**Background**

System integrators build overhead handling stations for assembly plants. Operators there lift parts of up to about 50 kg by hand all day. We need a hand-guided, air-balanced, jointed lift arm that hangs from an overhead support. The integrator supplies that support, the handle and the gripper, and fits the arm to one customer's site.

**Goals**

- Carry 68 kg (150 lb), gripper included, with the forearm pointing anywhere.
- Reach 8 ft (2.44 m) from the slew axis at mid-lift and 2.1 m at both ends of the lift. Also work as close as 0.6 m to that axis.
- Lift through at least 1.0 m, at 0.35 m/s or more. The tool face keeps its attitude throughout.
- Slew without an end stop.
- Withstand an operator pushing with 250 N at the tool against the end of any swing.
- Stay where it is parked when the support is up to 1 degree out of level.
- Stop the load within 100 mm if the operator lets go, the air supply fails or a hose bursts.

**Constraints**

- 60 arms a year, at a unit cost below €9,000.
- The arm weighs no more than 300 kg.
- The support has eight M16 bolts on a 250 mm circle round a 140 mm opening. Air arrives through that opening.
- Grippers bolt on with four M12 bolts on a 120 mm circle.
- Supply is clean, dry air at 6.5 to 7 bar and 450 l/min. There is no electricity at the station.
- Indoors, 5 to 40 °C, two shifts a day, without routine greasing.

The designer's answer:

**Where the load goes**

I measure heights from the mounting flange, as if the arm stood on it; in service everything is upside down. The payload is 68 × 9.81 = 667 N. I estimate 44 kg for elbow and forearm, 39 kg for the boom and 10 kg for its link.

**Two links, because one only sweeps a ring**

A single 2.44 m boom cannot work at 0.6 m. A rope balancer on a jib is cheaper, but an off-centre part tips on the rope. So I use a boom of 1,210 mm between pins, a 138 mm elbow offset and a forearm of 1,185 mm, which add up to 2,533 mm. Swinging the boom 30 degrees to each side of level lifts the tool by 2 × 1,210 × sin 30° = 1,210 mm.

**A parallelogram pulled by one cylinder**

With a single bar the tool would tip with the boom. Two equal bars, pivoted 250 mm apart, keep the elbow axis vertical. They also pass the forearm's moment to the mast, so the balance does not depend on where the forearm points.

The cylinder pulls on a link hung from both bars, 250 mm from the mast pins. It leans 2.3 degrees at most, so its lever and the load's lever shrink together and one pressure balances every height. The lifting moment with the boom level is 667 × 1.21 = 0.81 kN m for the payload plus 0.78 kN m for the arm. That makes 1.59 kN m, or 6.4 kN at the link.

- At 150 mm from the pins the force would be 10.6 kN and the bore over 160 mm.
- At 400 mm the stroke would be 400 mm, and the mast would have to grow by about 225 mm to hold the cylinder.

A 127 mm bore with a 28 mm rod has 12,050 mm² on the rod side. It balances the rated load at 5.3 bar and pulls 7.5 kN at the regulated 6.2 bar.

A catalogue cylinder would be cheaper, but I need a burst valve and a stroke valve inside the head, and 45 mm polyurethane buffers at both ends. So the shop builds a tie-rod cylinder: honed steel barrel, turned aluminium ends, 8 mm steel end plates and a bronze gland.

The bars are 90 × 70 × 5 mm tube in S355. At the link pin one bar alone would see about 1.2 kN m. That is about 40 N/mm² in its top and bottom walls, where the sleeve hole cuts the sides.

**Hanging a mast from one spindle**

With the arm straight, the payload gives 667 × 2.533 = 1.7 kN m about the slew bearings, and the arm's weight brings it to about 2.7. Over the 82 mm between the cups' centres that is 33 kN on each bearing. Plain bushes would rub with 2 × 33 kN × 0.1 × 32.5 mm = 215 N m, which is 85 N at the tool, so I take two 32013 X tapered rollers. The 65 mm spindle bends at 100 N/mm² nominal at the upper cone, where its root has a 1 mm radius. Its 100 mm head sits inside the column, so the mast hangs on a shoulder and not on a weld alone.

Endless slewing needs a rotary feed. A fixed stem with two O-rings feeds air through the spindle's 16 mm bore into the column, a 140 × 10 mm square tube that doubles as a 7 l reservoir. At the 8 bar blow-off its flat walls see 0.8 × 120² / 12 over 10² / 6, or 58 N/mm².

The cylinder pulls on the nose of the foot plate, 141 mm beyond the toe of the column's weld. At the full 7.5 kN that gives 93 N/mm² in 20 mm plate. A 15 mm plate would see 165 at a weld toe.

With the forearm square to the boom, its 0.88 kN m tries to roll the boom. The fork has two 140 × 45 × 8 mm legs, tied by a 28 mm cross rod.

**Elbow and forearm**

The elbow post runs in two 32009 X bearings, 226 mm apart between cup centres, with 3.9 kN on each. The forearm is 65 × 5 mm square tube. At the post's holes it sees about 120 N/mm² with the stay slack and the welded-in post ignored. A 12 mm stay with a turnbuckle runs from a king post, which in service stands above the elbow, to the outer end, and takes part of that bending.

The elbow touches a pad at 160 degrees to each side and ends at 167. A push of 250 N × 1.185 m = 296 N m puts 7 kN on a 15 × 62 mm pad, or 7.5 N/mm².

**Parking brakes**

One 41 mm air caliper grips a disc at each swinging axis. With a friction of 0.35, the slew brake gives 2 × 0.35 × 819 N × 124.5 mm = 71 N m and the elbow brake 47 N m. One degree of slope asks for 47 and 15.

**Holding the load on air alone**

Two regulators store the balance pressures for the empty and the loaded tool. A selector sends one of them to a large pilot-operated regulator, and a lock valve passes its air only while the operator holds "run". Behind the hose fitting sits a burst valve that shuts at 700 l/min of outflow. Normal lowering makes about 390. The stroke valve stops the gripper from releasing while a load rests on the bottom buffer.

**Stock tube and plate at sixty a year**

The cost aim rules out castings, whose patterns would be spread over few arms. Plates are laser-cut, tubes sawn, hubs and sleeves turned, and most are welded in jigs. Bearing seats and pivot bores in the welded frames are finished after welding, because the heat moves them. One tube section serves both bars, and the six sleeves are alike. Bearings, bushes, brakes, valves and stay fittings are bought. The pivots run in dry PTFE-lined bushes, and the rollers are greased behind seals.

**Hoses**

Two 3/8 in hoses serve the control box and the cylinder. The tubes for the elbow brake and the tool run as one bundle through the upper bar and on to the forearm, with a free loop at the elbow.

**Assembly and service**

The mast's spindle goes through the base, and its nut and the air stem follow from the flange side, then the slew brake. The cylinder is built on the bench and pinned in. Then come the bars, link plates, elbow box, forearm, king post, stay, elbow brake and control box. For service the arm is lowered, the plant's lock-out vents the column, and the lock valve and a check valve are bled by hand. In the hanging arm the column drains through its floor, and the filter's bowl points down.

**Check against the brief**

- Payload: the static balance is met at 5.3 of 6.2 bar. Lifting at full speed loses an estimated 0.7 bar, which leaves 0.2 for seal friction and the breather's throttle: to be tested.
- Reach: met, 2,533 mm at mid-lift and 2,371 mm at both ends. Closest, 468 mm at mid-lift and less at both ends: met.
- Lift: met, 1,210 mm. Speed: about 0.41 m/s, to be tested.
- Tool attitude: met by geometry; sag under load is to be tested.
- Endless slew: met.
- 250 N push: met at the elbow stop, where 7 kN at 97 mm bends the post's 38 mm spigot at 126 N/mm², or about 160 with the stay's pull, against a yield of 335. Met at the lift's ends, with 1.2 kN on a buffer that takes 2.4 in stopping the loaded arm. The slew has none.
- Parking at 1 degree: missed. The brakes give 71 N m against 47 and 47 against 15, but only while they have air. A check valve keeps that air if the supply fails, but a slow leak would free the arm. Both calipers must be spring-applied and air-released instead, with the higher torque that stopping needs, given below. Their size has to be worked out: at 6.2 bar a 41 mm piston pushes 819 N, less than the spring that it would have to lift, and at the elbow a wider caliper would meet the forearm's end, 1 mm away. The brake valve must then feed them on "run". The lift can creep too, as the weak spots say.
- Stopping within 100 mm: estimated at 40 mm when "run" or supply is lost. This and a burst hose are to be tested. Sideways it is missed: at 0.5 m/s the payload alone has 8.5 J, which the slew brake's 71 N m takes in 0.30 m. The new calipers must give 215 N m there and 101 at the elbow for the payload, and more for the arm's own mass and the brakes' delay, which has to be worked out.
- Mass: met, about 245 kg.
- Both bolt circles and the opening: met.
- Air: about 390 l/min of 450, to be tested. No electricity: met.
- No routine greasing: met. Wear over two shifts a day, at 5 to 40 °C: to be tested. Fatigue is not shown: it has to be worked out for the welds and the spindle's root, first where the forearm sees 120 N/mm².
- Cost: not costed, which must be done before release. Stock sections, shared parts and bought valves serve it.

Weak spots, of which I don't accept the first two:

- If the gripper loses a full load, trapped air may throw the bare arm up by an estimated 0.6 m. Only near the top does the cap's buffer catch it. An oil damper that locks above normal lifting speed must stop it anywhere. Its place and strength have to be worked out: losing the full 68 kg leaves 3.2 kN at the link, before the shock of stopping the arm.
- There is no mechanical lift brake, so a locked load can creep with seal leakage. A spring-applied rod clamp must hold it, in a mast made longer to fit it, and let go only when the cylinder has the chosen balance pressure. It must hold 6.4 kN, and at the top of the lift only 25 mm is free between head plate and rod eye. The mast's new length and the valve that compares the two pressures have to be worked out.
- The integrator's handle must give the right signals, and the gripper must hold without air. The integrator has yet to confirm both.
- The reservoir, at 7 l × 8 bar = 56 bar l, needs a pressure-vessel assessment before any arm is delivered.
- The arm works overhead only.

The model that follows has none of these changes yet. Release waits for them and for two tests: the gripper loses a full load at several heights, and the loaded arm, on a support 1 degree out of level, stays parked overnight without air and does not drop at the next "run". Mass and full-speed lifting then need checking again, and cost and fatigue have to be worked out, all before release.

design.py (build123d, millimetres) builds the pieces and their assembly, and ends with product, the parts list, where each made piece names the folder of its shop programs. Its other words: bodies: what moves as one, the first standing still; joins: how the copies of a body hold; joints: a tree, each at 0 in the pose drawn; stops: copies that meet at the end of a range; loops: pins that close a linkage; followers: pushed along until they touch; cables: drawn only; order: each copy with the way it comes from, and how far; show: about six seconds of the product at work; stands: false if it is held, hung or bolted down; mounted: what a wall, door or bench holds; bends: pressed aside as the other moves; carries: the load of its use; yearly: how many are made in a year; spec: the ratings, loads, sizes and flows of such a product; drives: what moves each axis; tools: tool points with their payload. Part 1 of 4:

FILE: design.py
"""Air-balanced jointed lift arm, 150 lb (68 kg) with tool, 8 ft swing.

It stands flange down, as it is stored. In service it hangs from that flange, and air on the rod side of the
cylinder lifts. It is for overhead mounting only: the stay works in tension, and both drains then point down.
"""
import math

from build123d import *


# ---------------------------------------------------------------- axes and pose
PIVOT_Z, PIVOT_GAP = 1360, 250  # upper mast pin; spacing of the parallel bars
BOOM, LINK_AT, ROD_DROP = 1210, 250, 145  # mast pin to elbow pin and to link pin; rod pin below the lower link pin
ELBOW_OFFSET, FOREARM = 138, 1185  # elbow pins to elbow axis; elbow axis to tool centre
TILT, FOLD = 28, 155.5  # as it stands: boom from level toward the flange, forearm from straight
SWING = 30  # boom travel to each side of level
WELD_GAP = 0.4  # on the diameter, where one piece of a weldment sits in another
RUN = 0.04  # running clearance, off the shaft
CUP_PRESS, CONE_SLIP = 0.03, 0.015  # N7 seats of the cups; g5 seats of the cones, whose load turns with them
RP_1_8, RP_1_4, RP_3_8 = (9.73, 0.907), (13.16, 1.337), (16.66, 1.337)  # diameter, pitch
TAP_DRILL = {RP_1_8: 8.6, RP_1_4: 11.5, RP_3_8: 15}  # DIN 336
CLEAR = {5: 5.5, 6: 6.6, 12: 13.5}  # ISO 273 clearance holes

# ---------------------------------------------------------------- base
FLANGE_D, FLANGE_T, FLANGE_PCD, FLANGE_HOLE, FLANGE_HOLES = 300, 20, 250, 17.5, 8  # for 5/8 in or M16 bolts
HUB_D, HUB_UPPER_D, HUB_TOP = 140, 138, 170
HUB_SPIGOT, HUB_FOOT, HUB_BORE, HUB_MOUTH = 136, 14, 90, 102
GUSSET_L, GUSSET_H, GUSSET_T, GUSSET_TOE, GUSSET_SNIPE, GUSSETS = 68, 55, 10, 6, 8, 4
DISC_T, SLEW_DISC_D, SLEW_DISC_Z = 4, 290, 106
SLEW_BEARING = dict(d=65, od=100, width=23, cup=17.5, rollers=24)  # ISO 355 32013 X
SLEW_NUT = dict(d=65, pitch=2, od=85, width=12, washer=1.5, key=8)  # DIN 981 KM 13 with MB 13
SLEW_SEAL = dict(d=80, od=100, width=10)  # DIN 3760
SLEW_SEATS = (70, 135)  # shoulders of the two cups
SPINDLE_END, SPINDLE_SHANK, SPINDLE_BORE = 30, 82, 16
SPINDLE_HEAD_D, SPINDLE_HEAD_H = 100, 20  # inside the column; in service the mast hangs on it
SPINDLE_FILLET = 1  # at the root of the upper cone's shoulder; it clears the corner of the 32013 X
KEY_DEPTH, KEY_L = 3, 22  # slot for a tab washer
STEM_D, STEM_TOP, STEM_BOSS, STEM_BOSS_TOP, STEM_BORE = 20, 53, 30, 28, 10  # rotary air feed
STEM_RING, STEM_RINGS_Z, STEM_SQUEEZE = (15.5, 2.5), (38, 47), 0.12
PILOT_D, PILOT_L, PILOT_GAP, FEED_BUSH_OD, FEED_BUSH_L = 104, 4, 0.15, 24, 25  # the stem is centred in the housing and seals in a bronze bush
COVER_D, COVER_T, COVER_PCD, COVER_SCREWS, COVER_THREAD = 134, 6, 120, 4, 12
PORT_DEPTH, FITTING_THREAD = 12, 8  # full pipe thread in a port; how far a fitting screws in

# ---------------------------------------------------------------- mast
FOOT_Z, FOOT_HALF, FOOT_NOSE, FOOT_NOSE_HALF = 173, 85, 255, 46
FOOT_T = 20
COLUMN, COLUMN_R, COLUMN_L = 140, 16, 498
COLUMN_WALL = 10  # the column is the air reservoir
SAFETY_Z, SUPPLY_Z = 228, 651  # ports in its back
BRIDGE_L, BRIDGE_T, BRIDGE_R = 290, 40, 6
DRAIN_AT, DRAIN_D = 45, 6  # in service the bridge is the reservoir's floor; its cock lies behind the cylinder
LEG_T, LEG_R, LEG_ABOVE, LEG_CHAMFER = 45, 10, 74, 25
LEG_WALL, TUBE_WALL = 8, 5  # legs; bars and forearm
CAP_T, CAP_R, CAP_INSET = 4, 5, 2  # strips that close the tubes
BOSS_D, BOSS_NECK = 50, 40
CROSS_D, COLLAR_D, COLLAR_L = 28, 45, 16
LUG_W, LUG_T, LUG_ABOVE, CLEVIS_Z = 50, 40, 25, 229
PAD_L, PAD_W, PAD_T, PAD_PITCH = 100, 24, 8, 56  # carry the control box

# ---------------------------------------------------------------- boom
BAR_H, BAR_W, BAR_R, BAR_END, BAR_CHAMFER = 90, 70, 10, 52, 28
BAR_GROMMETS, GROMMET_HOLE = (325, 1020), 20
SPAN = 104  # between the ears of every pivot
FLOAT, PIN_PROUD, NECK_SHORT = 0.8, 1, 1  # end play between the ears; a pin's free end stands out of its ear, a neck ends inside it
SLEEVE_D = 60
PIN_D, PIN_NECK, PIN_THREAD, PIN_BOLT = 25, 20, 26, 25
BUSH_OD, BUSH_L, BUSH_FLANGE, BUSH_FLANGE_T, BUSH_PRESS = 28, 16.5, 35, 1.5, 0.04  # ISO 3547, PTFE-lined
WASHER_BORE, WASHER_D, WASHER_T = 13, 35, 5  # DIN 6340: it bridges the ear's hole
LINK_W, LINK_T, LINK_END, LINK_CHAMFER = 100, 12, 32, 20
PLUG_D, PLUG_T, PLUG_SPIGOT, PLUG_HOLE = 38, 8, 2, 25.25  # the caps that shut the rod pin in

# ---------------------------------------------------------------- cylinder, from its clevis pin along its axis
CLEVIS_W, CLEVIS_T, CLEVIS_BELOW, CLEVIS_ABOVE, CLEVIS_THROAT = 75, 75, 24, 53, 33
CLIP_GROOVE, CLIP_D, CLIP_T, CLIP_LAND = 23.9, 32, 1.2, 3  # DIN 471
SET_SCREW_L, SET_SCREW_SUNK = 25, 18  # keeps the clevis pin and the rod pin from turning; clear depth of its hole in a link plate
END_PLATE, END_PLATE_T, END_PLATE_HOLE = 150, 8, 33
GLAND_PILOT, GLAND_FLOAT = 3, 0.2  # the gland stands in a bored recess of the head plate, and so centres it
CAP_PILOT_D, CAP_PILOT_L, CAP_PILOT_GAP = 25, 3.5, 0.1  # cap and clevis each have a spigot in the cap plate's reamed hole
TIE_PITCH, TIE_D, TIE_HOLE, TIE_PROUD, TIE_THREAD = 114, 12, 12.5, 14, 25
BARREL_D, BARREL_L, CAP_H, HEAD_H = 146, 423, 26, 35
BORE, SPIGOT_L, SPIGOT_RING = 127, 14, (121, 3.5)
CAP_PORT, HEAD_PORT = 13, 16  # from the cap's outer face; from the barrel's end
AIRWAY, AIRWAY_R, HEAD_LIP, HEAD_HOLE = 10, 38, 6, 30  # the head's airway opens outside its buffer, the cap's on the axis
PORT_DRILLED, BURST_SEAT, BURST_DRILLED = 16, 27, 30  # depths in the head's port
BURST_L, BURST_BORE, BREATHER_BORE = 8, 7.5, 4  # the burst valve sits behind the fitting; the breather's throttle
ROD_D, ROD_GROUND = 28, 27.92  # ground under size for its chrome
ROD_L, ROD_THREAD, ROD_PITCH, ROD_TAIL, ROD_RELIEF = 347, 20, 1.5, 27, 2.5
NOSE_THREAD, ROD_NOSE = 16, 19.5  # screws into the eye
ROD_FLATS, ROD_FLATS_L = 24, 12
GLAND_D, GLAND_RING, ROD_SEAL_D, ROD_SEAL_L, WIPER_L = 45, (40, 3), 36, 6, 5
PISTON_D, PISTON_L, CUP_ROOT, CUP_L, CUP_LAND, BAND_ROOT, BAND_L = 126, 58, 112, 8, 4, 123.8, 15
PISTON_BORE, PISTON_RING = 20.1, (20, 2.5)  # passes over the rod's thread; static seal on the rod
BUFFER_D, BUFFER_BORE, BUFFER_L, BUFFER_SEAT = 63, 40, 45, 3  # one on the piston and a wider one in the cap; they leave a free stroke of 250
CAP_BUFFER_D, CAP_BUFFER_BORE = 100, 60  # takes the arm if a load is lost
STOP_TUBE_D, STOP_TUBE_L = 36, 30  # inside the piston's buffer, which it lets be squeezed by a third
CAP_STOP_D, CAP_STOP_BORE, CAP_STOP_SEAT = 46, 38, 4  # does the same in the cap's buffer, and leaves nut and rod tail free
SENSE_R, SENSE_TURN = 48, 155  # the stroke valve's place in the head, on the side toward the mast
SENSE_DRILLED, SENSE_SEAT_D, SENSE_SEAT, SENSE_STEM = 22, 8, 39, 31  # its pocket and its stem, from the head's inner face
SENSE_VENT_D, SENSE_VENT_Z, SENSE_PORT_Z, SENSE_THREAD = 3, 4.5, 21, 6  # its vent and its M5 outlet, from the barrel's end
PLUNGER_D, PLUNGER_GUIDE, PLUNGER_LEAD, PLUNGER_STROKE = 4, 26, 6, 22  # the piston meets the plunger so far before its buffer meets the head
EYE_D, EYE_FLAT, EYE_WAIST = 70, 33, 26

# ---------------------------------------------------------------- elbow, from its upper pin
CHEEK_T, CHEEK_BACK, CHEEK_FRONT, CHEEK_TOP, CHEEK_BELOW, CHEEK_CUT_X, CHEEK_CUT_Z = 8, 46, 190, 45, 37, 92, 102
SHELF_BACK, SHELF_LOWER = 66, -88
POT_D, POT_TOP, POT_BOTTOM, POT_STEP = 85, 134, -137, 82
POT_BORE, ELBOW_SEATS = 68, (-107, 104)  # the bore is the abutment of the 32009 X cups, and clears their cages
ELBOW_DISC_D = 204
ELBOW_BEARING = dict(d=45, od=75, width=20, cup=15.5, rollers=21)  # ISO 355 32009 X
ELBOW_NUT = dict(d=45, pitch=1.5, od=65, width=10, washer=1.25, key=6)  # DIN 981 KM 9 with MB 9
ELBOW_SEAL = dict(d=60, od=75, width=8)  # DIN 3760
SEAL_RING_L = 12  # between the lower cone and its nut
KING_D, KING_TOP, KING_BOTTOM = 60, -154, -412  # the king post turns with the forearm
POST_SPIGOT, POST_END, KING_PIN_D, KING_PIN_Z = 38, -262, 12, -245  # it is pinned on the elbow post's end
KING_BORE, KING_SOCKET = 37, 112
ELBOW_STOP, STOP_TOUCH = 167, 160  # to each side of straight: the pad squeezed home, and first touched; the stop saves the hoses
STOP_Z, STOP_H, STOP_GAP = -219, 62, 2  # between the cheeks, behind the king post, one level for each way
VANE_T, VANE_R, STOP_IN, STOP_PAD, STOP_T = 8, 50, 35, 12, 10
WEB_AT, STOP_TAIL = 52, 8  # the blocks pass through the web and are welded behind it

# ---------------------------------------------------------------- forearm, from the elbow axis on its centre line
ARM, ARM_R, ARM_GAP, ARM_TAIL, ARM_TIP = 65, 8, 10, 52, 81
ARM_GROMMETS = (85, 1035)
POST_D, POST_PROUD = 48, 4  # welded into both walls; with its bead, its end is the boss on top
TOOL_D, TOOL_T, TOOL_PCD, TOOL_HOLE = 144, 12, 120, 38

# ---------------------------------------------------------------- stay, from its pin at the king post
STAY_LUG_W, STAY_LUG_L, STAY_LUG_T, STAY_HOLE = 40, 48, 12, 12.2
STAY_FOOT_Z, STAY_REACH = -382, 1120  # its pin at the king post, from the upper elbow pin; its pin at the forearm, from the elbow axis
STAY_D, STAY_LONG, STAY_SHORT = 12, 695, 300
STAY_THREAD, STAY_TAKE_UP, STAY_RELIEF, STAY_RELIEF_D = 34, 70, 4, 9.4  # threads at a yoke and at the turnbuckle
FORK_W, FORK_SLOT, FORK_TIP, FORK_THROAT, FORK_L, FORK_NECK = 24, 12.4, 14, 24, 48, 20  # DIN 71752 G 12 x 24
STAY_CLIP_GROOVE, STAY_CLIP_D, STAY_CLIP_T = 9, 18.5, 1.1  # DIN 6799
BUCKLE_AT, BUCKLE_L, BUCKLE_W, BUCKLE_END = 675, 190, 34, 20

# ---------------------------------------------------------------- brakes, from the pad centre, x outward
PAD_D, PAD_GAP, CALIPER_D, CALIPER_HALF, CALIPER_THROAT, CALIPER_BACK = 41, 0.5, 49, 30, 23.5, 36.5
LIVE_H, DEAD_H, JAW_GAP, CALIPER_PORT = 32, 16, 4, 20
LINING_L, PUCK_L, PUCK_RING = 7, 12, (37, 2.5)
GUIDE_X, GUIDE_Y, GUIDE_D, GUIDE_ENDS, GUIDE_NUT = 29.5, 22, 8, (-48, 55), 6
YOKE_T, YOKE_BACK, YOKE_TOP, YOKE_SLEEVE_D, YOKE_SLEEVE_L = 3, 45.5, 48, 14, 13
BRACKET_T, BRACKET_R, BRACKET_DROP, BRACKET_BELOW, BRACKET_CORNER = 4, 4, 14, 9, 6
BRACKET_PITCH, BRACKET_BOLT_Z, SLOT_W = 36, 4, 14
BRACKET_SET, YOKE_NUT = 1.5, 4  # the caliper is set so far to either side on its bracket; nuts welded in its yoke
SLOT_TOP = 47  # the slot stops short of the bend

# ---------------------------------------------------------------- control box; z out of its back, y up
BOX, BOX_DEPTH, BOX_X, BOX_Z, SHEET, SHEET_R, CORNER_GAP = 295, 146, -77, 415, 2, 2, 0.3
LID_DEPTH, LID_GAP = 22, 2.5
HINGE_L, HINGE_LEAF, HINGE_T, HINGE_PIN, HINGE_KNUCKLES, HINGE_PLAY = 286, 18, 1.5, 3, 22, 0.3
LATCH_BELOW, LATCH_PIN, LATCH_STROKE, LATCH_HOLE, LATCH_NUT_D, LATCH_NUT_H = 14, 4, 5, 4.5, 8.7, 4  # spring plunger on the door's far side
EAR_L, EAR_W, EAR_OUT, EAR_HOLE, EAR_PITCH, EAR_R = 270, 50, 24, 8, 246, 8
BOX_HOLE, SMALL_HOLE = 26, 13
BOX_INLETS = [(117, 69), (1, 76), (-107, 42)]  # supply hose, tube bundle, lift hose
DRIP_AT, VENT_AT = (-61, 95), (0, 60)  # the filter's drain tube, in the floor of the hanging box; exhaust air
PANEL, PANEL_PITCH, STANDOFF_L, STANDOFF_D, CLINCH_D = 270, 246, 10, 7.1, 6.4
HOSE_D, BUNDLE_D, SIGNAL_D, UNION_D, UNION_L, LOOP_SPREAD = 16, 14, 4, 9, 32, 9  # the hose has a bore of 3/8 in
MAIN_D, BRANCH_D, VALVE_FOOT_T, PUSH_IN_WALL, PUSH_IN_L, Y_PITCH, Y_H = 12, 6, 3, 3, 10, 9, 24
FILTER_LIFT, BOWL_D, BOWL_L, BOWL_DRAIN = 20, 36, 62, 10  # the filter stands off the panel, on the shut-off valve's nipple


def port_row(pitch, *names):
    return {name: (pitch * ((len(names) - 1) / 2 - k), 0, BRANCH_D if name == "feed" else SIGNAL_D) for k, name in enumerate(names)}


REGULATOR = (80, 36, 34), {"in": (33, -11, SIGNAL_D), "out": (33, 11, SIGNAL_D)}
VALVES = {  # place and turn on the panel, body x, y, z, and ports on its face (x, y, tube); a hose's port is tapped Rp 3/8
    "shut-off": ((116, -58, 0), (40, 84, 62), {"in": (0, 28, HOSE_D)}),
    "filter": ((52, -66, 0), (60, 50, 44), {"out": (0, 12, MAIN_D), "branch": (-19, -14, BRANCH_D), "sense": (19, -14, SIGNAL_D)}),
    "manifold": ((-44, 28, 0), (56, 18, 24), port_row(14, "empty", "feed", "loaded", "hold")),
    "check": ((-52, 120, 180), (36, 18, 24), port_row(24, "out", "in")),
    "empty": ((46, 116, 180), *REGULATOR),
    "loaded": ((-42, -6, 0), *REGULATOR),
    "selector": ((-44, 51, 180), (60, 18, 24), port_row(12, "unload", "load", "loaded", "out", "empty")),
    "brake": ((-44, 74, 0), (72, 18, 24), port_row(12, "pilot", "out", "vent", "in", "lock in", "lock out")),
    "release": ((-52, 97, 180), (48, 18, 24), port_row(12, "out", "in", "vent", "pilot")),
    "timer": ((-128, 70, 270), (36, 18, 24), port_row(24, "in", "out")),
    "booster": ((-24, -75, 180), (54, 54, 42), {"in": (17, -17, MAIN_D), "pilot": (0, 0, SIGNAL_D), "dome": (20, 20, SIGNAL_D), "out": (-17, 17, MAIN_D)}),
    "monitor": ((-80, -68, 90), (48, 18, 24), port_row(12, "in", "out", "vent", "pilot")),
    "lock": ((-110, -70, 0), (34, 76, 42), {"in": (0, -27, MAIN_D), "pilot": (0, -2, SIGNAL_D), "out": (0, 24, HOSE_D)}),
}

# ---------------------------------------------------------------- worked out
COS, SIN = math.cos(math.radians(TILT)), math.sin(math.radians(TILT))
COLUMN_Z = FOOT_Z + FOOT_T
BRIDGE_Z = COLUMN_Z + COLUMN_L
LEG_Z, LEG_Y = BRIDGE_Z + BRIDGE_T, (BRIDGE_L - LEG_T) / 2
LEG_L = PIVOT_Z - LEG_Z  # foot of a leg to its upper pin
BOSS_L = (BRIDGE_L - SPAN) / 2
CROSS_L = BRIDGE_L - 2 * (LEG_T - LEG_WALL)
SLEEVE_L = SPAN - 2 * BUSH_FLANGE_T - FLOAT
CLEVIS_SLOT = LUG_T + 2 * BUSH_FLANGE_T + FLOAT
SET_SCREW_Y = (CLEVIS_T + CLEVIS_SLOT) / 4
LINK_X, LINK_Z = LINK_AT * COS, PIVOT_Z - LINK_AT * SIN
ELBOW_X, ELBOW_Z = BOOM * COS, PIVOT_Z - BOOM * SIN
ROD_PIN_Z = LINK_Z - PIVOT_GAP - ROD_DROP
CAP_Z = CLEVIS_ABOVE + END_PLATE_T
BARREL_Z = CAP_Z + CAP_H
HEAD_Z = BARREL_Z + BARREL_L
TOP_PLATE_Z = HEAD_Z + HEAD_H
TIE_L = TOP_PLATE_Z + END_PLATE_T - CLEVIS_ABOVE + 2 * TIE_PROUD
CAP_FLOOR = CAP_H + SPIGOT_L - BUFFER_SEAT
GLAND_L = SPIGOT_L + HEAD_H - HEAD_LIP + GLAND_PILOT
CAP_STOP_L = CAP_STOP_SEAT + STOP_TUBE_L
ROD_CLAMP = STOP_TUBE_L + PISTON_L
RIB_W, RIB_L = CHEEK_FRONT - ELBOW_OFFSET - POT_D / 2, CHEEK_TOP - CHEEK_T - SHELF_LOWER
ARM_Z = POT_TOP + ARM_GAP + ARM / 2
ARM_MITRE = FOREARM + ARM_TIP - ARM / 2  # where the slanted end crosses the centre line
SLEW_PAD_R, ELBOW_PAD_R = (SLEW_DISC_D - PAD_D) / 2, (ELBOW_DISC_D - PAD_D) / 2
SLEW_PAD_Z, ELBOW_PAD_Z = SLEW_DISC_Z + DISC_T / 2, POT_TOP - DISC_T / 2 - ARM_Z
BRACKET_H = ARM / 2 - BRACKET_DROP - ELBOW_PAD_Z  # top of the elbow bracket above the pad centre
BRACKET_L = ELBOW_PAD_R + YOKE_BACK + BRACKET_T - ARM_TAIL - CAP_T
BOX_Y = COLUMN / 2 + PAD_T + SHEET
LID = BOX + 2 * (SHEET + LID_GAP)
LID_Z = BOX_DEPTH + SHEET
HINGE_R = HINGE_PIN / 2 + HINGE_T
HINGE_X, HINGE_Z = LID / 2 - SHEET + HINGE_PIN / 2, LID_Z - LID_DEPTH - HINGE_R - 0.5
EAR_SCREW_Y = BOX / 2 + EAR_OUT / 2
VANE_TURN = 180 - STOP_TOUCH  # from the forearm, to each side
STOP_BEVEL = 180 + VANE_TURN - ELBOW_STOP  # a block's back clears its vane when the other is home
STOP_FACE, STOP_END = VANE_T / 2 + STOP_PAD, WEB_AT + STOP_T + STOP_TAIL
STAY_FOOT_X = KING_D / 2 + STAY_LUG_L
STAY_RUN, STAY_RISE = STAY_REACH - STAY_FOOT_X, POT_TOP + ARM_GAP - STAY_LUG_L - STAY_FOOT_Z
STAY_L, STAY_SLOPE = math.hypot(STAY_RUN, STAY_RISE), math.degrees(math.atan2(STAY_RISE, STAY_RUN))
LOW = (Align.CENTER, Align.CENTER, Align.MIN)


# ================================================================ sketches and features used throughout
def half_section(*corners):
    """Half section of a turned piece, from corners (diameter, z) or (diameter, z, chamfer)."""
    spots, points = [Vector(c[0] / 2, c[1]) for c in corners], []
    for k, (corner, spot) in enumerate(zip(corners, spots)):
        beside = (spots[k - 1], spots[(k + 1) % len(spots)])
        points += [spot + (other - spot).normalized() * corner[2] for other in beside] if len(corner) > 2 else [spot]
    with BuildSketch(Plane.XZ) as sketch:
        with BuildLine():
            Polyline(points, close=True)
        make_face()
    return sketch.sketch


def outline(*points, plane=Plane.XY):
    with BuildSketch(plane) as sketch:
        with BuildLine():
            Polyline(points, close=True)
        make_face()
    return sketch.sketch


def tube_section(w, h, wall, r, plane):
    with BuildSketch(plane) as sketch:
        RectangleRounded(w, h, r)
        RectangleRounded(w - 2 * wall, h - 2 * wall, r - wall, mode=Mode.SUBTRACT)
    return sketch.sketch


def hexagon(flats, plane):
    with BuildSketch(plane) as sketch:
        RegularPolygon(flats / 2, 6, major_radius=False)
    return sketch.sketch


def round_bar(d, start, end, mode=Mode.ADD):
    """Adds a round from one point to another."""
    way = Vector(end) - Vector(start)
    with Locations(Plane(start, z_dir=way)):
        Cylinder(d / 2, way.length, align=LOW, mode=mode)


def drill(d, start, end):
    round_bar(d, start, end, Mode.SUBTRACT)


def ring_groove(ring, bore, z, squeeze=0.2):
    """Corners of the groove for an O-ring (bore, cord) that seals in a bore; from below."""
    root, width = bore - 2 * (1 - squeeze) * ring[1], 1.25 * ring[1]
    return [(root, z - width / 2), (root, z + width / 2)]


def grooved(d, groove):
    """The corners of an outside groove in a round of diameter d."""
    return [(d, groove[0][1]), *groove, (d, groove[1][1])]


def port_corners(thread, bore, z):
    """Corners of a tapped port that runs up from z, from its passage outward."""
    core, deep = TAP_DRILL[thread], z + PORT_DEPTH + 3 * thread[1]
    return [(bore, deep + 0.3 * (core - bore)), (core, deep), (core, z + PORT_DEPTH), (thread[0], z + PORT_DEPTH), (thread[0], z)]


def roof(width, chamfer, inset):
    """A tube's chamfered end, up to y = 0, as its cap's outside (inset 0) or inside (inset CAP_T); rounded at the bends."""
    flat, half = width / 2 - chamfer - inset * math.tan(math.radians(22.5)), width
    with BuildSketch() as sketch:
        Polygon((half, -inset - half + flat), (flat, -inset), (-flat, -inset), (-half, -inset - half + flat), align=None)
        fillet(sketch.vertices().group_by(Axis.Y)[-1], CAP_R + CAP_T - inset)
    return sketch.sketch


def cap_wing(chamfer):
    """Length of a cap's slanted wing, from the outside corner."""
    return round((chamfer - 1) * math.sqrt(2))


# ================================================================ base
def make_base_flange():
    with BuildPart() as part:
        with BuildSketch():
            Circle(FLANGE_D / 2)
            Circle((HUB_SPIGOT + WELD_GAP) / 2, mode=Mode.SUBTRACT)
        extrude(amount=FLANGE_T)
        with PolarLocations(FLANGE_PCD / 2, FLANGE_HOLES):
            Hole(FLANGE_HOLE / 2)
    return part.part


def make_slew_housing():
    seat, (lower, upper) = SLEW_BEARING["od"] - CUP_PRESS, SLEW_SEATS
    mouth = lower - SLEW_BEARING["width"]
    with BuildPart() as part:
        revolve(half_section(
            (HUB_MOUTH, HUB_FOOT + PILOT_L + 1), (PILOT_D, HUB_FOOT + PILOT_L + 1), (PILOT_D, HUB_FOOT), (HUB_SPIGOT, HUB_FOOT, 1), (HUB_SPIGOT, FLANGE_T), (HUB_D, FLANGE_T),
            (HUB_D, SLEW_DISC_Z), (HUB_UPPER_D, SLEW_DISC_Z), (HUB_UPPER_D, HUB_TOP, 1), (seat, HUB_TOP, 1),
            (seat, upper), (HUB_BORE, upper), (HUB_BORE, lower), (seat, lower), (seat, mouth), (HUB_MOUTH, mouth - 2)), Axis.Z)
        with Locations(Plane((0, 0, HUB_FOOT), z_dir=(0, 0, -1))), PolarLocations(COVER_PCD / 2, COVER_SCREWS, 45):
            Hole(3, COVER_THREAD)
            Hole(2.5, COVER_THREAD + 3)
    return part.part


def make_gusset():
    with BuildPart() as part:
        extrude(outline((GUSSET_SNIPE, 0), (GUSSET_L, 0), (GUSSET_L, GUSSET_TOE), (GUSSET_TOE, GUSSET_H), (0, GUSSET_H), (0, GUSSET_SNIPE)), GUSSET_T)
    return part.part


def brake_disc(d, hub):
    with BuildPart() as part:
        with BuildSketch():
            Circle(d / 2)
            Circle((hub + WELD_GAP) / 2, mode=Mode.SUBTRACT)
        extrude(amount=DISC_T)
    return part.part


def make_slew_disc():
    return brake_disc(SLEW_DISC_D, HUB_UPPER_D)


def make_air_stem():
    """Shuts the slew housing, and feeds the supply from its Rp 3/8 port into the turning spindle."""
    stem, foot, pilot = STEM_D - 0.2, HUB_FOOT - COVER_T, PILOT_D - PILOT_GAP
    grooves = [corner for z in STEM_RINGS_Z for corner in grooved(stem, ring_groove(STEM_RING, STEM_D, z, STEM_SQUEEZE))]
    with BuildPart() as part:
        revolve(half_section(
            (COVER_D, foot, 0.5), (COVER_D, HUB_FOOT, 0.5), (pilot, HUB_FOOT), (pilot, HUB_FOOT + PILOT_L, 1), (STEM_BOSS, HUB_FOOT + PILOT_L),
            (STEM_BOSS, STEM_BOSS_TOP, 1), (stem, STEM_BOSS_TOP), *grooves, (stem, STEM_TOP, 1), (STEM_BORE, STEM_TOP), *port_corners(RP_3_8, STEM_BORE, foot)), Axis.Z)
        with PolarLocations(COVER_PCD / 2, COVER_SCREWS, 45):
            Hole(CLEAR[6] / 2)
    return part.part


# ================================================================ mast
def shaft_corners(bearing, nut, seats, end, spacer=0):
    """A shaft in two opposed tapered bearings, from its threaded end up to the upper cone's shoulder. The thread is 6g, so the cones pass over it."""
    d, cone = bearing["d"], seats[0] - bearing["width"] - spacer
    relief = [(d - 1.5 * nut["pitch"], cone - 1), (d - 1.5 * nut["pitch"], cone + 3)]
    seat = d - CONE_SLIP
    return [(d, end, nut["pitch"]), (d, cone - 1), *relief, (seat, cone + 3), (seat, seats[0] + 2), (d - 1, seats[0] + 4),
            (d - 1, seats[1] - 4), (seat, seats[1] - 2), (seat, seats[1] + bearing["width"])]


def tab_slot(nut, end):
    with BuildSketch(Plane.YZ.offset(nut["d"] / 2 - KEY_DEPTH)) as sketch:
        with Locations((0, end)):
            SlotOverall(2 * KEY_L, nut["key"], rotation=90)
    return sketch.sketch


def make_spindle():
    """Hollow: the supply rises through it into the column, and leaves that way when the plant vents its line."""
    shoulder, top, socket = SLEW_SEATS[1] + SLEW_BEARING["width"], COLUMN_Z + SPINDLE_HEAD_H, SPINDLE_END + FEED_BUSH_L
    drilled = FEED_BUSH_OD - 0.3  # beyond the reamer
    with BuildPart() as part:
        revolve(half_section(
            (FEED_BUSH_OD, SPINDLE_END, 0.5), *shaft_corners(SLEW_BEARING, SLEW_NUT, SLEW_SEATS, SPINDLE_END), (SLEW_SEAL["d"], shoulder, 1), (SLEW_SEAL["d"], FOOT_Z),
            (SPINDLE_SHANK, FOOT_Z, 0.5), (SPINDLE_SHANK, COLUMN_Z), (SPINDLE_HEAD_D, COLUMN_Z), (SPINDLE_HEAD_D, top, 1), (SPINDLE_BORE, top),
            (SPINDLE_BORE, socket + 1), (drilled, socket + 1), (drilled, socket), (FEED_BUSH_OD, socket)), Axis.Z)
        fillet(part.edges().filter_by(GeomType.CIRCLE).filter_by_position(Axis.Z, shoulder, shoulder).sort_by(SortBy.RADIUS)[0], SPINDLE_FILLET)
        extrude(tab_slot(SLEW_NUT, SPINDLE_END), 2 * KEY_DEPTH, mode=Mode.SUBTRACT)
    return part.part


def make_foot_plate():
    half = [(-FOOT_HALF, -FOOT_HALF), (FOOT_HALF, -FOOT_HALF), (FOOT_NOSE, -FOOT_NOSE_HALF)]
    with BuildPart() as part:
        extrude(outline(*half, *[(x, -y) for x, y in half[::-1]]), FOOT_T)
        fillet(part.edges().filter_by(Axis.Z), 2)
        Hole((SPINDLE_SHANK + WELD_GAP) / 2)
    return part.part


def make_cylinder_lug():
    with BuildPart() as part:
        with Locations((0, (LUG_ABOVE + COLUMN_Z - CLEVIS_Z) / 2)):
            Box(LUG_W, LUG_ABOVE + CLEVIS_Z - COLUMN_Z, LUG_T)
        with Locations((0, 0, LUG_T / 2)):
            CounterSinkHole(BUSH_OD / 2, BUSH_OD / 2 + 0.5, counter_sink_angle=90)
        with Locations(Plane((0, 0, -LUG_T / 2), z_dir=(0, 0, -1))):
            CounterSinkHole(BUSH_OD / 2, BUSH_OD / 2 + 0.5, counter_sink_angle=90)
    return part.part


def make_column():
    with BuildPart() as part:
        extrude(tube_section(COLUMN, COLUMN, COLUMN_WALL, COLUMN_R, Plane.XY), COLUMN_L)
        for z, thread in ((SAFETY_Z, RP_1_4), (SUPPLY_Z, RP_3_8)):
            drill(thread[0], (-COLUMN / 2, 0, z - COLUMN_Z), (0, 0, z - COLUMN_Z))
    return part.part


def make_bridge():
    with BuildPart() as part:
        with BuildSketch(Plane.XZ):
            RectangleRounded(COLUMN, BRIDGE_T, BRIDGE_R)
        extrude(amount=BRIDGE_L / 2, both=True)
        drill(DRAIN_D, (DRAIN_AT, DRAIN_AT, -BRIDGE_T), (DRAIN_AT, DRAIN_AT, 0))
        for d, depth in ((RP_1_8[0], FITTING_THREAD), (TAP_DRILL[RP_1_8], COLUMN / 2 - DRAIN_AT + DRAIN_D)):
            drill(d, (COLUMN / 2, DRAIN_AT, 0), (COLUMN / 2 - depth, DRAIN_AT, 0))
    return part.part


def make_fork_leg():
    """Along y, from the upper pin; +z is the inner side."""
    with BuildPart() as part:
        extrude(tube_section(COLUMN, LEG_T, LEG_WALL, LEG_R, Plane.XZ.offset(LEG_L)), -LEG_L - LEG_ABOVE)
        with BuildSketch():
            with Locations((0, LEG_ABOVE - LEG_CHAMFER)):
                Rectangle(COLUMN, 2 * (LEG_CHAMFER + CAP_T))
            with Locations((0, LEG_ABOVE)):
                add(LEG_ROOF, mode=Mode.SUBTRACT)
            with Locations((0, LEG_ABOVE + CAP_T)):
                Rectangle(COLUMN, 2 * CAP_T)
        extrude(amount=LEG_T, both=True, mode=Mode.SUBTRACT)
        with Locations((0, 0), (0, -PIVOT_GAP)):
            Hole((BOSS_NECK + WELD_GAP) / 2)
        drill(CROSS_D + WELD_GAP, (0, -PIVOT_GAP / 2, 0), (0, -PIVOT_GAP / 2, LEG_T))
    return part.part


LEG_ROOF, BAR_ROOF = roof(COLUMN, LEG_CHAMFER, CAP_T), roof(BAR_H, BAR_CHAMFER, CAP_T)


def tube_cap(width, chamfer, thickness):
    """A strip with both ends bent 45 degrees; its outside lies on z = 0 and its wings rise."""
    flat, wing = width / 2 - chamfer, cap_wing(chamfer) / math.sqrt(2)
    with BuildPart() as part:
        with BuildSketch(Plane.XZ):
            with BuildLine():
                FilletPolyline((-flat - wing, wing), (-flat, 0), (flat, 0), (flat + wing, wing), radius=CAP_R + CAP_T)
                offset(amount=CAP_T, side=Side.LEFT)
            make_face()
        extrude(amount=thickness / 2 - CAP_INSET, both=True)
    return part.part


def make_leg_cap():
    return tube_cap(COLUMN, LEG_CHAMFER, LEG_T)


def leg_boss(bore):
    with BuildPart() as part:
        revolve(half_section((bore, 0, 0.5), (BOSS_D, 0, 1), (BOSS_D, BOSS_L - LEG_T), (BOSS_NECK, BOSS_L - LEG_T), (BOSS_NECK, BOSS_L, 0.5), (bore, BOSS_L, 0.5)), Axis.Z)
    return part.part


def make_leg_boss():
    return leg_boss(PIN_D)


def make_neck_boss():
    return leg_boss(PIN_NECK)


def make_cross_rod():
    with BuildPart() as part:
        Cylinder(CROSS_D / 2, CROSS_L)
    return part.part


def make_cross_collar():
    with BuildPart() as part:
        revolve(half_section((CROSS_D + WELD_GAP, 0, 0.5), (COLLAR_D, 0), (COLLAR_D, COLLAR_L, 3), (CROSS_D + WELD_GAP, COLLAR_L, 0.5)), Axis.Z)
    return part.part


def make_box_pad():
    with BuildPart() as part:
        Box(PAD_L, PAD_W, PAD_T, align=LOW)
        with GridLocations(PAD_PITCH, 0, 2, 1):
            Hole(3)
    return part.part


# ================================================================ boom
def boom_bar(grommets):
    with BuildPart() as part:
        extrude(tube_section(BAR_W, BAR_H, TUBE_WALL, BAR_R, Plane.YZ.offset(-BAR_END)), BOOM + 2 * BAR_END)
        with BuildSketch(Plane.XZ):
            with Locations(Location((-BAR_END, 0), 90), Location((BOOM + BAR_END, 0), -90)):
                Rectangle(BAR_H, 4 * BAR_CHAMFER)
                add(BAR_ROOF, mode=Mode.SUBTRACT)
            with Locations((0, 0), (LINK_AT, 0), (BOOM, 0)):
                Circle((SLEEVE_D + WELD_GAP) / 2)
        extrude(amount=BAR_W, both=True, mode=Mode.SUBTRACT)
        for x in grommets:
            drill(GROMMET_HOLE, (x, 0, 0), (x, 0, BAR_H))
    return part.part


def make_upper_bar():
    return boom_bar(BAR_GROMMETS)


def make_lower_bar():
    return boom_bar([])


def make_bar_cap():
    return tube_cap(BAR_H, BAR_CHAMFER, BAR_W)


def make_pivot_sleeve():
    end = SLEEVE_L / 2
    with BuildPart() as part:
        revolve(half_section((BUSH_OD, -end, 0.5), (SLEEVE_D, -end, 2), (SLEEVE_D, end, 2), (BUSH_OD, end, 0.5)), Axis.Z)
    return part.part


def tapped_end(z, way):
    """Corners of the M12 hole in a pin's end at z, from the drill's point outward."""
    deep = z + way * (PIN_THREAD + 5)
    return [(0, deep + way * 3), (10.2, deep), (10.2, z + way * PIN_THREAD), (12, z + way * PIN_THREAD), (12, z)]


def pivot_pin(ear, necks=1):
    """Ground pin. A bolt clamps the ear on its shoulder at +z; the other end floats in its ear, or has a shoulder too."""
    d = PIN_D - RUN
    neck = [(d, SPAN / 2, 0.5), (PIN_NECK - RUN, SPAN / 2), (PIN_NECK - RUN, SPAN / 2 + ear - NECK_SHORT, 0.5)]
    lower = [(c[0], -c[1], *c[2:]) for c in neck[::-1]] if necks == 2 else [(d, -SPAN / 2 - ear - PIN_PROUD, 1)]
    with BuildPart() as part:
        revolve(half_section(*tapped_end(lower[0][1], 1), *lower, *neck, *tapped_end(neck[-1][1], -1)[::-1]), Axis.Z)
    return part.part


def make_fork_pin():
    return pivot_pin(BOSS_L)


def make_elbow_pin():
    return pivot_pin(CHEEK_T)


def make_link_pin():
    return pivot_pin(LINK_T, necks=2)


def make_rod_pin():
    with BuildPart() as part:
        Cylinder((PIN_D - RUN) / 2, SPAN + 2 * (LINK_T - PLUG_SPIGOT) - FLOAT)
        chamfer(part.edges().filter_by(GeomType.CIRCLE), 1)
    return part.part


def make_link_plate():
    length = PIVOT_GAP + ROD_DROP
    with BuildPart() as part:
        with BuildSketch() as plate:
            with Locations((0, -length / 2)):
                Rectangle(LINK_W, length + 2 * LINK_END)
            chamfer(plate.vertices(), LINK_CHAMFER)
            fillet(plate.vertices(), 6)
        extrude(amount=LINK_T)
        with Locations((0, 0), (0, -PIVOT_GAP)):
            Hole(PIN_NECK / 2)
        with Locations((0, -length)):
            Hole(PLUG_HOLE / 2)
        for d, depth in ((CLEAR[6], SET_SCREW_SUNK), (6, LINK_W / 2)):
            drill(d, (-LINK_W / 2, -length, LINK_T / 2), (depth - LINK_W / 2, -length, LINK_T / 2))
    return part.part


def make_link_cap():
    with BuildPart() as part:
        revolve(half_section((0, -PLUG_SPIGOT), (PIN_D, -PLUG_SPIGOT, 0.5), (PIN_D, 0), (PLUG_D, 0), (PLUG_D, PLUG_T), (0, PLUG_T)), Axis.Z)
        fillet(part.edges().filter_by(GeomType.CIRCLE).sort_by(Axis.Z)[-1], PLUG_T - 1)
    return part.part


# ================================================================ cylinder
def make_clevis():
    with BuildPart() as part:
        with Locations((0, 0, -CLEVIS_BELOW)):
            Box(CLEVIS_W, CLEVIS_T, CLEVIS_BELOW + CLEVIS_ABOVE, align=LOW)
            Box(CLEVIS_W, CLEVIS_SLOT, CLEVIS_BELOW + CLEVIS_THROAT, align=LOW, mode=Mode.SUBTRACT)
        spigot, top = CAP_PILOT_D - CAP_PILOT_GAP, CLEVIS_ABOVE + CAP_PILOT_L
        revolve(half_section((0, CLEVIS_ABOVE), (spigot, CLEVIS_ABOVE), (spigot, top, 0.5), (0, top)), Axis.Z)
        drill(PIN_D, (0, -CLEVIS_T, 0), (0, CLEVIS_T, 0))
        drill(6, (CLEVIS_W, SET_SCREW_Y, 0), (0, SET_SCREW_Y, 0))
    return part.part


def make_clevis_pin():
    d, inner = PIN_D - RUN, CLEVIS_T / 2 + 0.2
    outer = inner + CLIP_T + 0.1
    upper = [*grooved(d, [(CLIP_GROOVE, inner), (CLIP_GROOVE, outer)]), (d, outer + CLIP_LAND, 1), (0, outer + CLIP_LAND)]
    with BuildPart() as part:
        revolve(half_section(*[(c[0], -c[1], *c[2:]) for c in upper[::-1]], *upper), Axis.Z)
    return part.part


def end_plate(hole):
    with BuildPart() as part:
        with BuildSketch():
            RectangleRounded(END_PLATE, END_PLATE, 2)
        extrude(amount=END_PLATE_T)
        with GridLocations(TIE_PITCH, TIE_PITCH, 2, 2):
            Hole(TIE_HOLE / 2)
        Hole(hole / 2)
    return part.part


def make_cap_plate():
    with BuildPart() as part:
        add(end_plate(CAP_PILOT_D))
        chamfer(part.edges().filter_by(GeomType.CIRCLE).sort_by_distance((0, 0, END_PLATE_T))[0], 0.5)
    return part.part


def make_head_plate():
    floor = GLAND_PILOT + GLAND_FLOAT
    with BuildPart() as part:
        add(end_plate(END_PLATE_HOLE))
        revolve(half_section((0, 0), (GLAND_D + 1, 0), (GLAND_D, 0.5), (GLAND_D, floor), (0, floor)), Axis.Z, mode=Mode.SUBTRACT)
    return part.part


def side_port(z, inner_face, r, *seat):
    """Rp 3/8 port in the +x side of a cylinder end, any further (diameter, depth) behind it, and the airway from there to the inner face at radius r."""
    for d, depth in ((RP_3_8[0], PORT_DEPTH), (TAP_DRILL[RP_3_8], PORT_DRILLED), *seat, (AIRWAY, BARREL_D / 2 - r)):
        drill(d, (BARREL_D / 2, 0, z), (BARREL_D / 2 - depth, 0, z))
    drill(AIRWAY, (r, 0, inner_face), (r, 0, z + math.copysign(AIRWAY / 2 + 1, z - inner_face)))


def make_cylinder_cap():
    spigot, top, pilot, floor = BORE - 0.1, CAP_H + SPIGOT_L, CAP_PILOT_D - CAP_PILOT_GAP, CAP_FLOOR - CAP_STOP_SEAT
    with BuildPart() as part:
        revolve(half_section(
            (0, -CAP_PILOT_L), (pilot, -CAP_PILOT_L, 0.5), (pilot, 0), (BARREL_D, 0, 0.5), (BARREL_D, CAP_H, 0.5), (spigot, CAP_H),
            *grooved(spigot, ring_groove(SPIGOT_RING, BORE, CAP_H + SPIGOT_L / 2)), (spigot, top, 1), (CAP_BUFFER_D + 0.2, top, 0.5), (CAP_BUFFER_D + 0.2, CAP_FLOOR),
            (CAP_STOP_D + 0.1, CAP_FLOOR, 0.5), (CAP_STOP_D + 0.1, floor), (0, floor)), Axis.Z)
        side_port(CAP_PORT, floor, 0)
    return part.part


def sense_spot(r, z):
    """A point of the head, in the plane of the stroke valve and its two side holes."""
    return Vector(r, 0, z).rotate(Axis.Z, SENSE_TURN)

def make_cylinder_head():
    """The lift port holds the burst valve; the stroke valve's pocket taps the chamber behind it."""
    spigot, lip = BORE - 0.1, HEAD_LIP - SPIGOT_L
    with BuildPart() as part:
        revolve(half_section(
            (HEAD_HOLE, -SPIGOT_L), (spigot, -SPIGOT_L, 1), *grooved(spigot, ring_groove(SPIGOT_RING, BORE, -SPIGOT_L / 2)), (spigot, 0),
            (BARREL_D, 0, 0.5), (BARREL_D, HEAD_H, 0.5), (GLAND_D, HEAD_H, 1), (GLAND_D, lip), (HEAD_HOLE, lip)), Axis.Z)
        side_port(HEAD_PORT, -SPIGOT_L, AIRWAY_R, (RP_1_4[0], BURST_SEAT), (TAP_DRILL[RP_1_4], BURST_DRILLED))
        for d, depth in ((RP_1_4[0], PORT_DEPTH), (TAP_DRILL[RP_1_4], SENSE_DRILLED), (SENSE_SEAT_D, SENSE_SEAT)):
            drill(d, sense_spot(SENSE_R, -SPIGOT_L), sense_spot(SENSE_R, depth - SPIGOT_L))
        with Locations(sense_spot(SENSE_R, SENSE_DRILLED - SPIGOT_L)):
            Cone(TAP_DRILL[RP_1_4] / 2, 0, 0.3 * TAP_DRILL[RP_1_4], align=LOW, mode=Mode.SUBTRACT)  # the drill's point leads the valve's stem in
        for d, z, r in ((SENSE_VENT_D, SENSE_VENT_Z, SENSE_R), (4.2, SENSE_PORT_Z, SENSE_R), (5, SENSE_PORT_Z, BARREL_D / 2 - SENSE_THREAD)):
            drill(d, sense_spot(BARREL_D / 2, z), sense_spot(r, z))
    return part.part


def make_barrel():
    with BuildPart() as part:
        revolve(half_section((BORE, 0, 1.5), (BARREL_D, 0, 0.5), (BARREL_D, BARREL_L, 0.5), (BORE, BARREL_L, 1.5)), Axis.Z)
    return part.part


def make_tie_rod():
    with BuildPart() as part:
        Cylinder(TIE_D / 2, TIE_L, align=LOW)
        chamfer(part.edges().filter_by(GeomType.CIRCLE), 1.2)
    return part.part


def make_gland():
    """Bronze rod bearing with the pockets of rod seal and wiper; it centres the head plate, which keeps it in."""
    d, wiper = GLAND_D - RUN, GLAND_L - WIPER_L
    with BuildPart() as part:
        revolve(half_section(
            (ROD_SEAL_D, 0, 0.5), (d, 0, 0.5), *grooved(d, ring_groove(GLAND_RING, GLAND_D, GLAND_L / 3)), (d, GLAND_L, 0.5), (ROD_SEAL_D, GLAND_L, 0.5),
            (ROD_SEAL_D, wiper), (ROD_D, wiper, 0.5), (ROD_D, ROD_SEAL_L, 0.5), (ROD_SEAL_D, ROD_SEAL_L)), Axis.Z)
    return part.part


def make_piston():
    """Two lip seals with a guide band between them, and the pocket of the static seal."""
    cups = [[(CUP_ROOT, z), (CUP_ROOT, z + CUP_L)] for z in (CUP_LAND, PISTON_L - CUP_LAND - CUP_L)]
    band = [(BAND_ROOT, (PISTON_L + way * BAND_L) / 2) for way in (-1, 1)]
    pocket, floor = ROD_THREAD + 1.6 * PISTON_RING[1], PISTON_L - 1.25 * PISTON_RING[1]
    with BuildPart() as part:
        revolve(half_section(
            (PISTON_BORE, 0, 0.5), (PISTON_D, 0, 1), *grooved(PISTON_D, cups[0]), *grooved(PISTON_D, band), *grooved(PISTON_D, cups[1]),
            (PISTON_D, PISTON_L, 1), (pocket, PISTON_L), (pocket, floor), (PISTON_BORE, floor)), Axis.Z)
    return part.part


def make_stop_tube():
    with BuildPart() as part:
        revolve(half_section((ROD_THREAD + 0.2, 0, 0.3), (STOP_TUBE_D, 0, 1), (STOP_TUBE_D, STOP_TUBE_L, 1), (ROD_THREAD + 0.2, STOP_TUBE_L, 0.5)), Axis.Z)
    return part.part


def make_cap_stop():
    with BuildPart() as part:
        revolve(half_section((CAP_STOP_BORE, 0, 0.5), (CAP_STOP_D, 0, 0.5), (CAP_STOP_D, CAP_STOP_L, 0.5), (CAP_STOP_BORE, CAP_STOP_L, 0.5)), Axis.Z)
    return part.part


def make_piston_rod():
    """From the shoulder that bears on the stop tube."""
    end, top = -ROD_CLAMP - ROD_TAIL, ROD_L + ROD_NOSE
    tail_relief, nose_relief = (d - 1.6 * ROD_PITCH for d in (ROD_THREAD, NOSE_THREAD))
    with BuildPart() as part:
        revolve(half_section(
            (0, end), (ROD_THREAD, end, ROD_PITCH), *grooved(ROD_THREAD, [(tail_relief, -ROD_CLAMP), (tail_relief, ROD_RELIEF - ROD_CLAMP)]), (ROD_THREAD, 0),
            (ROD_GROUND, 0, 0.5), (ROD_GROUND, ROD_L, 1), (nose_relief, ROD_L), (nose_relief, ROD_L + ROD_RELIEF), (NOSE_THREAD, ROD_L + ROD_RELIEF),
            (NOSE_THREAD, top, ROD_PITCH), (0, top)), Axis.Z)
        with Locations((0, 0, ROD_L - ROD_FLATS_L)), PolarLocations(ROD_FLATS / 2, 2):
            Box(ROD_D, ROD_D, ROD_FLATS_L, align=(Align.MIN, Align.CENTER, Align.MIN), mode=Mode.SUBTRACT)
    return part.part


def make_rod_eye():
    """About the pin; the rod comes in from -y."""
    end, seat = SLEEVE_L / 2, SLEEVE_L / 2 - BUSH_L
    with BuildPart() as part:
        revolve(half_section((BUSH_OD, -end, 0.5), (EYE_D, -end, 2), (EYE_D, end, 2), (BUSH_OD, end, 0.5), (BUSH_OD, seat), (EYE_WAIST, seat), (EYE_WAIST, -seat), (BUSH_OD, -seat)), Axis.Z)
        split(bisect_by=Plane.XZ.offset(EYE_FLAT), keep=Keep.BOTTOM)
        drill(NOSE_THREAD, (0, -EYE_D, 0), (0, 0, 0))
    return part.part


# ================================================================ elbow
def cheek(hole):
    bottom = -PIVOT_GAP - CHEEK_BELOW
    with BuildPart() as part:
        extrude(outline((-CHEEK_BACK, bottom), (CHEEK_FRONT - CHEEK_CUT_X, bottom), (CHEEK_FRONT, bottom + CHEEK_CUT_Z), (CHEEK_FRONT, CHEEK_TOP), (-CHEEK_BACK, CHEEK_TOP)), CHEEK_T)
        fillet(part.edges().filter_by(Axis.Z), 2)
        with Locations((0, 0), (0, -PIVOT_GAP)):
            Hole(hole / 2)
    return part.part


def make_cheek():
    return cheek(PIN_D)


def make_neck_cheek():
    return cheek(PIN_NECK)


def make_shelf():
    with BuildPart() as part:
        with Locations(((SHELF_BACK + CHEEK_FRONT) / 2 - ELBOW_OFFSET, 0)):
            Box(CHEEK_FRONT - SHELF_BACK, SPAN, CHEEK_T, align=LOW)
        Hole((POT_D + WELD_GAP) / 2)
    return part.part


def make_elbow_rib():
    """Stands between the shelves, from the housing to the open front."""
    with BuildPart() as part:
        Box(RIB_W, RIB_L, CHEEK_T, align=Align.MIN)
    return part.part


def make_elbow_housing():
    seat, (lower, upper) = ELBOW_BEARING["od"] - CUP_PRESS, ELBOW_SEATS
    with BuildPart() as part:
        revolve(half_section(
            (seat, POT_BOTTOM, 1), (POT_D, POT_BOTTOM, 0.5), (POT_D, POT_TOP - DISC_T), (POT_STEP, POT_TOP - DISC_T), (POT_STEP, POT_TOP, 0.5),
            (seat, POT_TOP, 1), (seat, upper), (POT_BORE, upper), (POT_BORE, lower), (seat, lower)), Axis.Z)
    return part.part


def make_elbow_disc():
    return brake_disc(ELBOW_DISC_D, POT_STEP)


def make_stop_web():
    """Spans the cheeks along x; each stop block sits in a notch."""
    height = 2 * STOP_H + STOP_GAP
    with BuildPart() as part:
        with BuildSketch():
            Rectangle(SPAN, height)
            with PolarLocations(0, 2), Locations((STOP_FACE + STOP_T / 2, (STOP_H - height) / 2)):
                Rectangle(STOP_T + WELD_GAP, STOP_H, mode=Mode.SUBTRACT)
        extrude(amount=STOP_T)
    return part.part


def make_stop_block():
    """About the elbow axis; x points to the mast."""
    heel, back = STOP_IN + STOP_T / math.tan(math.radians(STOP_BEVEL)), STOP_FACE + STOP_T
    with BuildPart() as part:
        extrude(outline((STOP_IN, STOP_FACE), (STOP_END, STOP_FACE), (STOP_END, back), (heel, back)), STOP_H / 2, both=True)
    return part.part


def make_stop_pad():
    with BuildPart() as part:
        with Locations(((STOP_IN + VANE_R) / 2, STOP_FACE - STOP_PAD / 2)):
            Box(VANE_R - STOP_IN, STOP_PAD, STOP_H)
    return part.part


def make_stop_vane():
    """About the elbow axis; it stands out of the king post along x."""
    with BuildPart() as part:
        with Locations((KING_D / 2, 0)):
            Box(VANE_R - KING_D / 2, STOP_H, VANE_T, align=(Align.MIN, Align.CENTER, Align.MIN))
    return part.part


# ================================================================ forearm
def make_elbow_post():
    shoulder, under = ELBOW_SEATS[1] + ELBOW_BEARING["width"], POT_TOP + ARM_GAP
    top, spigot = under + ARM + POST_PROUD, POST_SPIGOT - RUN
    with BuildPart() as part:
        revolve(half_section(
            (0, POST_END), (spigot, POST_END, 1), (spigot, KING_TOP), *shaft_corners(ELBOW_BEARING, ELBOW_NUT, ELBOW_SEATS, KING_TOP, SEAL_RING_L),
            (ELBOW_SEAL["d"], shoulder, 1), (ELBOW_SEAL["d"], under), (POST_D, under), (POST_D, top, 1), (0, top)), Axis.Z)
        extrude(tab_slot(ELBOW_NUT, KING_TOP), 2 * KEY_DEPTH, mode=Mode.SUBTRACT)
        drill(KING_PIN_D, *king_pin_ends())
    return part.part


def king_pin_ends():
    """The cross pin lies under the upper stop vane, where a punch reaches it from the open front."""
    end = Vector(KING_D / 2, 0).rotate(Axis.Z, -VANE_TURN)
    return [(way * end.X, way * end.Y, KING_PIN_Z) for way in (-1, 1)]


def make_seal_ring():
    """Passes the nut's force to the lower cone, and is the lower seal's land."""
    bore, d = ELBOW_BEARING["d"] + RUN, ELBOW_SEAL["d"]
    with BuildPart() as part:
        revolve(half_section((bore, 0, 0.5), (d, 0, 0.5), (d, SEAL_RING_L, 1), (bore, SEAL_RING_L, 0.5)), Axis.Z)
    return part.part


def make_king_post():
    with BuildPart() as part:
        revolve(half_section((KING_BORE, KING_BOTTOM, 0.5), (KING_D, KING_BOTTOM, 0.5), (KING_D, KING_TOP, 0.5), (POST_SPIGOT, KING_TOP, 0.5),
                             (POST_SPIGOT, KING_TOP - KING_SOCKET), (KING_BORE, KING_TOP - KING_SOCKET)), Axis.Z)
        drill(KING_PIN_D, *king_pin_ends())
    return part.part


def make_stay_lug():
    """About its pin; its foot lies toward -x."""
    with BuildPart() as part:
        with BuildSketch():
            Circle(STAY_LUG_W / 2)
            Rectangle(STAY_LUG_L, STAY_LUG_W, align=(Align.MAX, Align.CENTER))
        extrude(amount=STAY_LUG_T)
        Hole(STAY_HOLE / 2)
    return part.part


def make_stay_rod():
    with BuildPart() as part:
        Cylinder(STAY_D / 2, STAY_LONG, align=LOW)
        chamfer(part.edges().filter_by(GeomType.CIRCLE), 1.2)
    return part.part


def make_stay_stub():
    """Its thread at the turnbuckle, from z = 0 to the relief, is left-handed."""
    relief = [(STAY_RELIEF_D, STAY_TAKE_UP), (STAY_RELIEF_D, STAY_TAKE_UP + STAY_RELIEF)]
    with BuildPart() as part:
        revolve(half_section((0, 0), (STAY_D, 0, 1.2), *grooved(STAY_D, relief), (STAY_D, STAY_SHORT, 1.2), (0, STAY_SHORT)), Axis.Z)
    return part.part


def make_forearm_tube():
    with BuildPart() as part:
        extrude(tube_section(ARM, ARM, TUBE_WALL, ARM_R, Plane.YZ.offset(-ARM_TAIL)), ARM_TAIL + FOREARM + ARM_TIP + 1)
        split(bisect_by=Plane((ARM_MITRE, 0, 0), z_dir=(1, 0, -1)), keep=Keep.BOTTOM)
        drill(POST_D + WELD_GAP, (0, 0, -ARM), (0, 0, ARM))
        for x in ARM_GROMMETS:
            drill(GROMMET_HOLE, (x, 0, 0), (x, 0, ARM))
        for x in (FOREARM - TOOL_PCD / 2, FOREARM + TOOL_PCD / 2):
            drill(CLEAR[12], (x, 0, 0), (x, 0, ARM))
    return part.part


def arm_cap(length):
    with BuildPart() as part:
        with BuildSketch():
            RectangleRounded(length, ARM - 2 * CAP_INSET, ARM_R - CAP_INSET)
        extrude(amount=CAP_T)
    return part.part


def make_tail_cap():
    return arm_cap(ARM - 2 * CAP_INSET)


def make_tip_cap():
    return arm_cap(round((ARM - 2 * CAP_INSET) * math.sqrt(2)))


def make_tool_flange():
    """The two holes over the tube are tapped; the other two take bolts with nuts."""
    with BuildPart() as part:
        Cylinder(TOOL_D / 2, TOOL_T, align=LOW)
        Hole(TOOL_HOLE / 2)
        with PolarLocations(TOOL_PCD / 2, 2):
            Hole(6)
        with PolarLocations(TOOL_PCD / 2, 2, 90):
            Hole(CLEAR[12] / 2)
    return part.part


# ================================================================ brake brackets
def caliper_slots():
    """Slots for a caliper's air fitting and its two bolts; y runs up from the pad centre."""
    bottom = CALIPER_PORT - SLOT_W / 2
    with BuildSketch() as sketch:
        with Locations((0, (SLOT_TOP + bottom) / 2)):
            SlotOverall(SLOT_TOP - bottom, SLOT_W, rotation=90)
        with Locations((0, BRACKET_BOLT_Z)), GridLocations(BRACKET_PITCH, 0, 2, 1):
            SlotCenterToCenter(2 * BRACKET_SET, CLEAR[6], rotation=90)
    return sketch.sketch


def make_elbow_bracket():
    """Its top lies on z = 0; it runs out along +x, and its leg, which carries the caliper, is bent toward +z."""
    height = BRACKET_H + BRACKET_BELOW
    with BuildPart() as part:
        with BuildSketch(Plane.XZ):
            with BuildLine():
                FilletPolyline((0, 0), (BRACKET_L, 0), (BRACKET_L, height), radius=BRACKET_R + BRACKET_T)
                offset(amount=BRACKET_T, side=Side.LEFT)
            make_face()
        extrude(amount=ARM / 2, both=True)
        fillet(part.edges().filter_by(Axis.X).group_by(Axis.Z)[-1], BRACKET_CORNER)
        with BuildSketch(Plane((BRACKET_L, 0, BRACKET_H), x_dir=(0, 1, 0), z_dir=(-1, 0, 0))):
            add(caliper_slots())
        extrude(amount=BRACKET_T, mode=Mode.SUBTRACT)
    return part.part
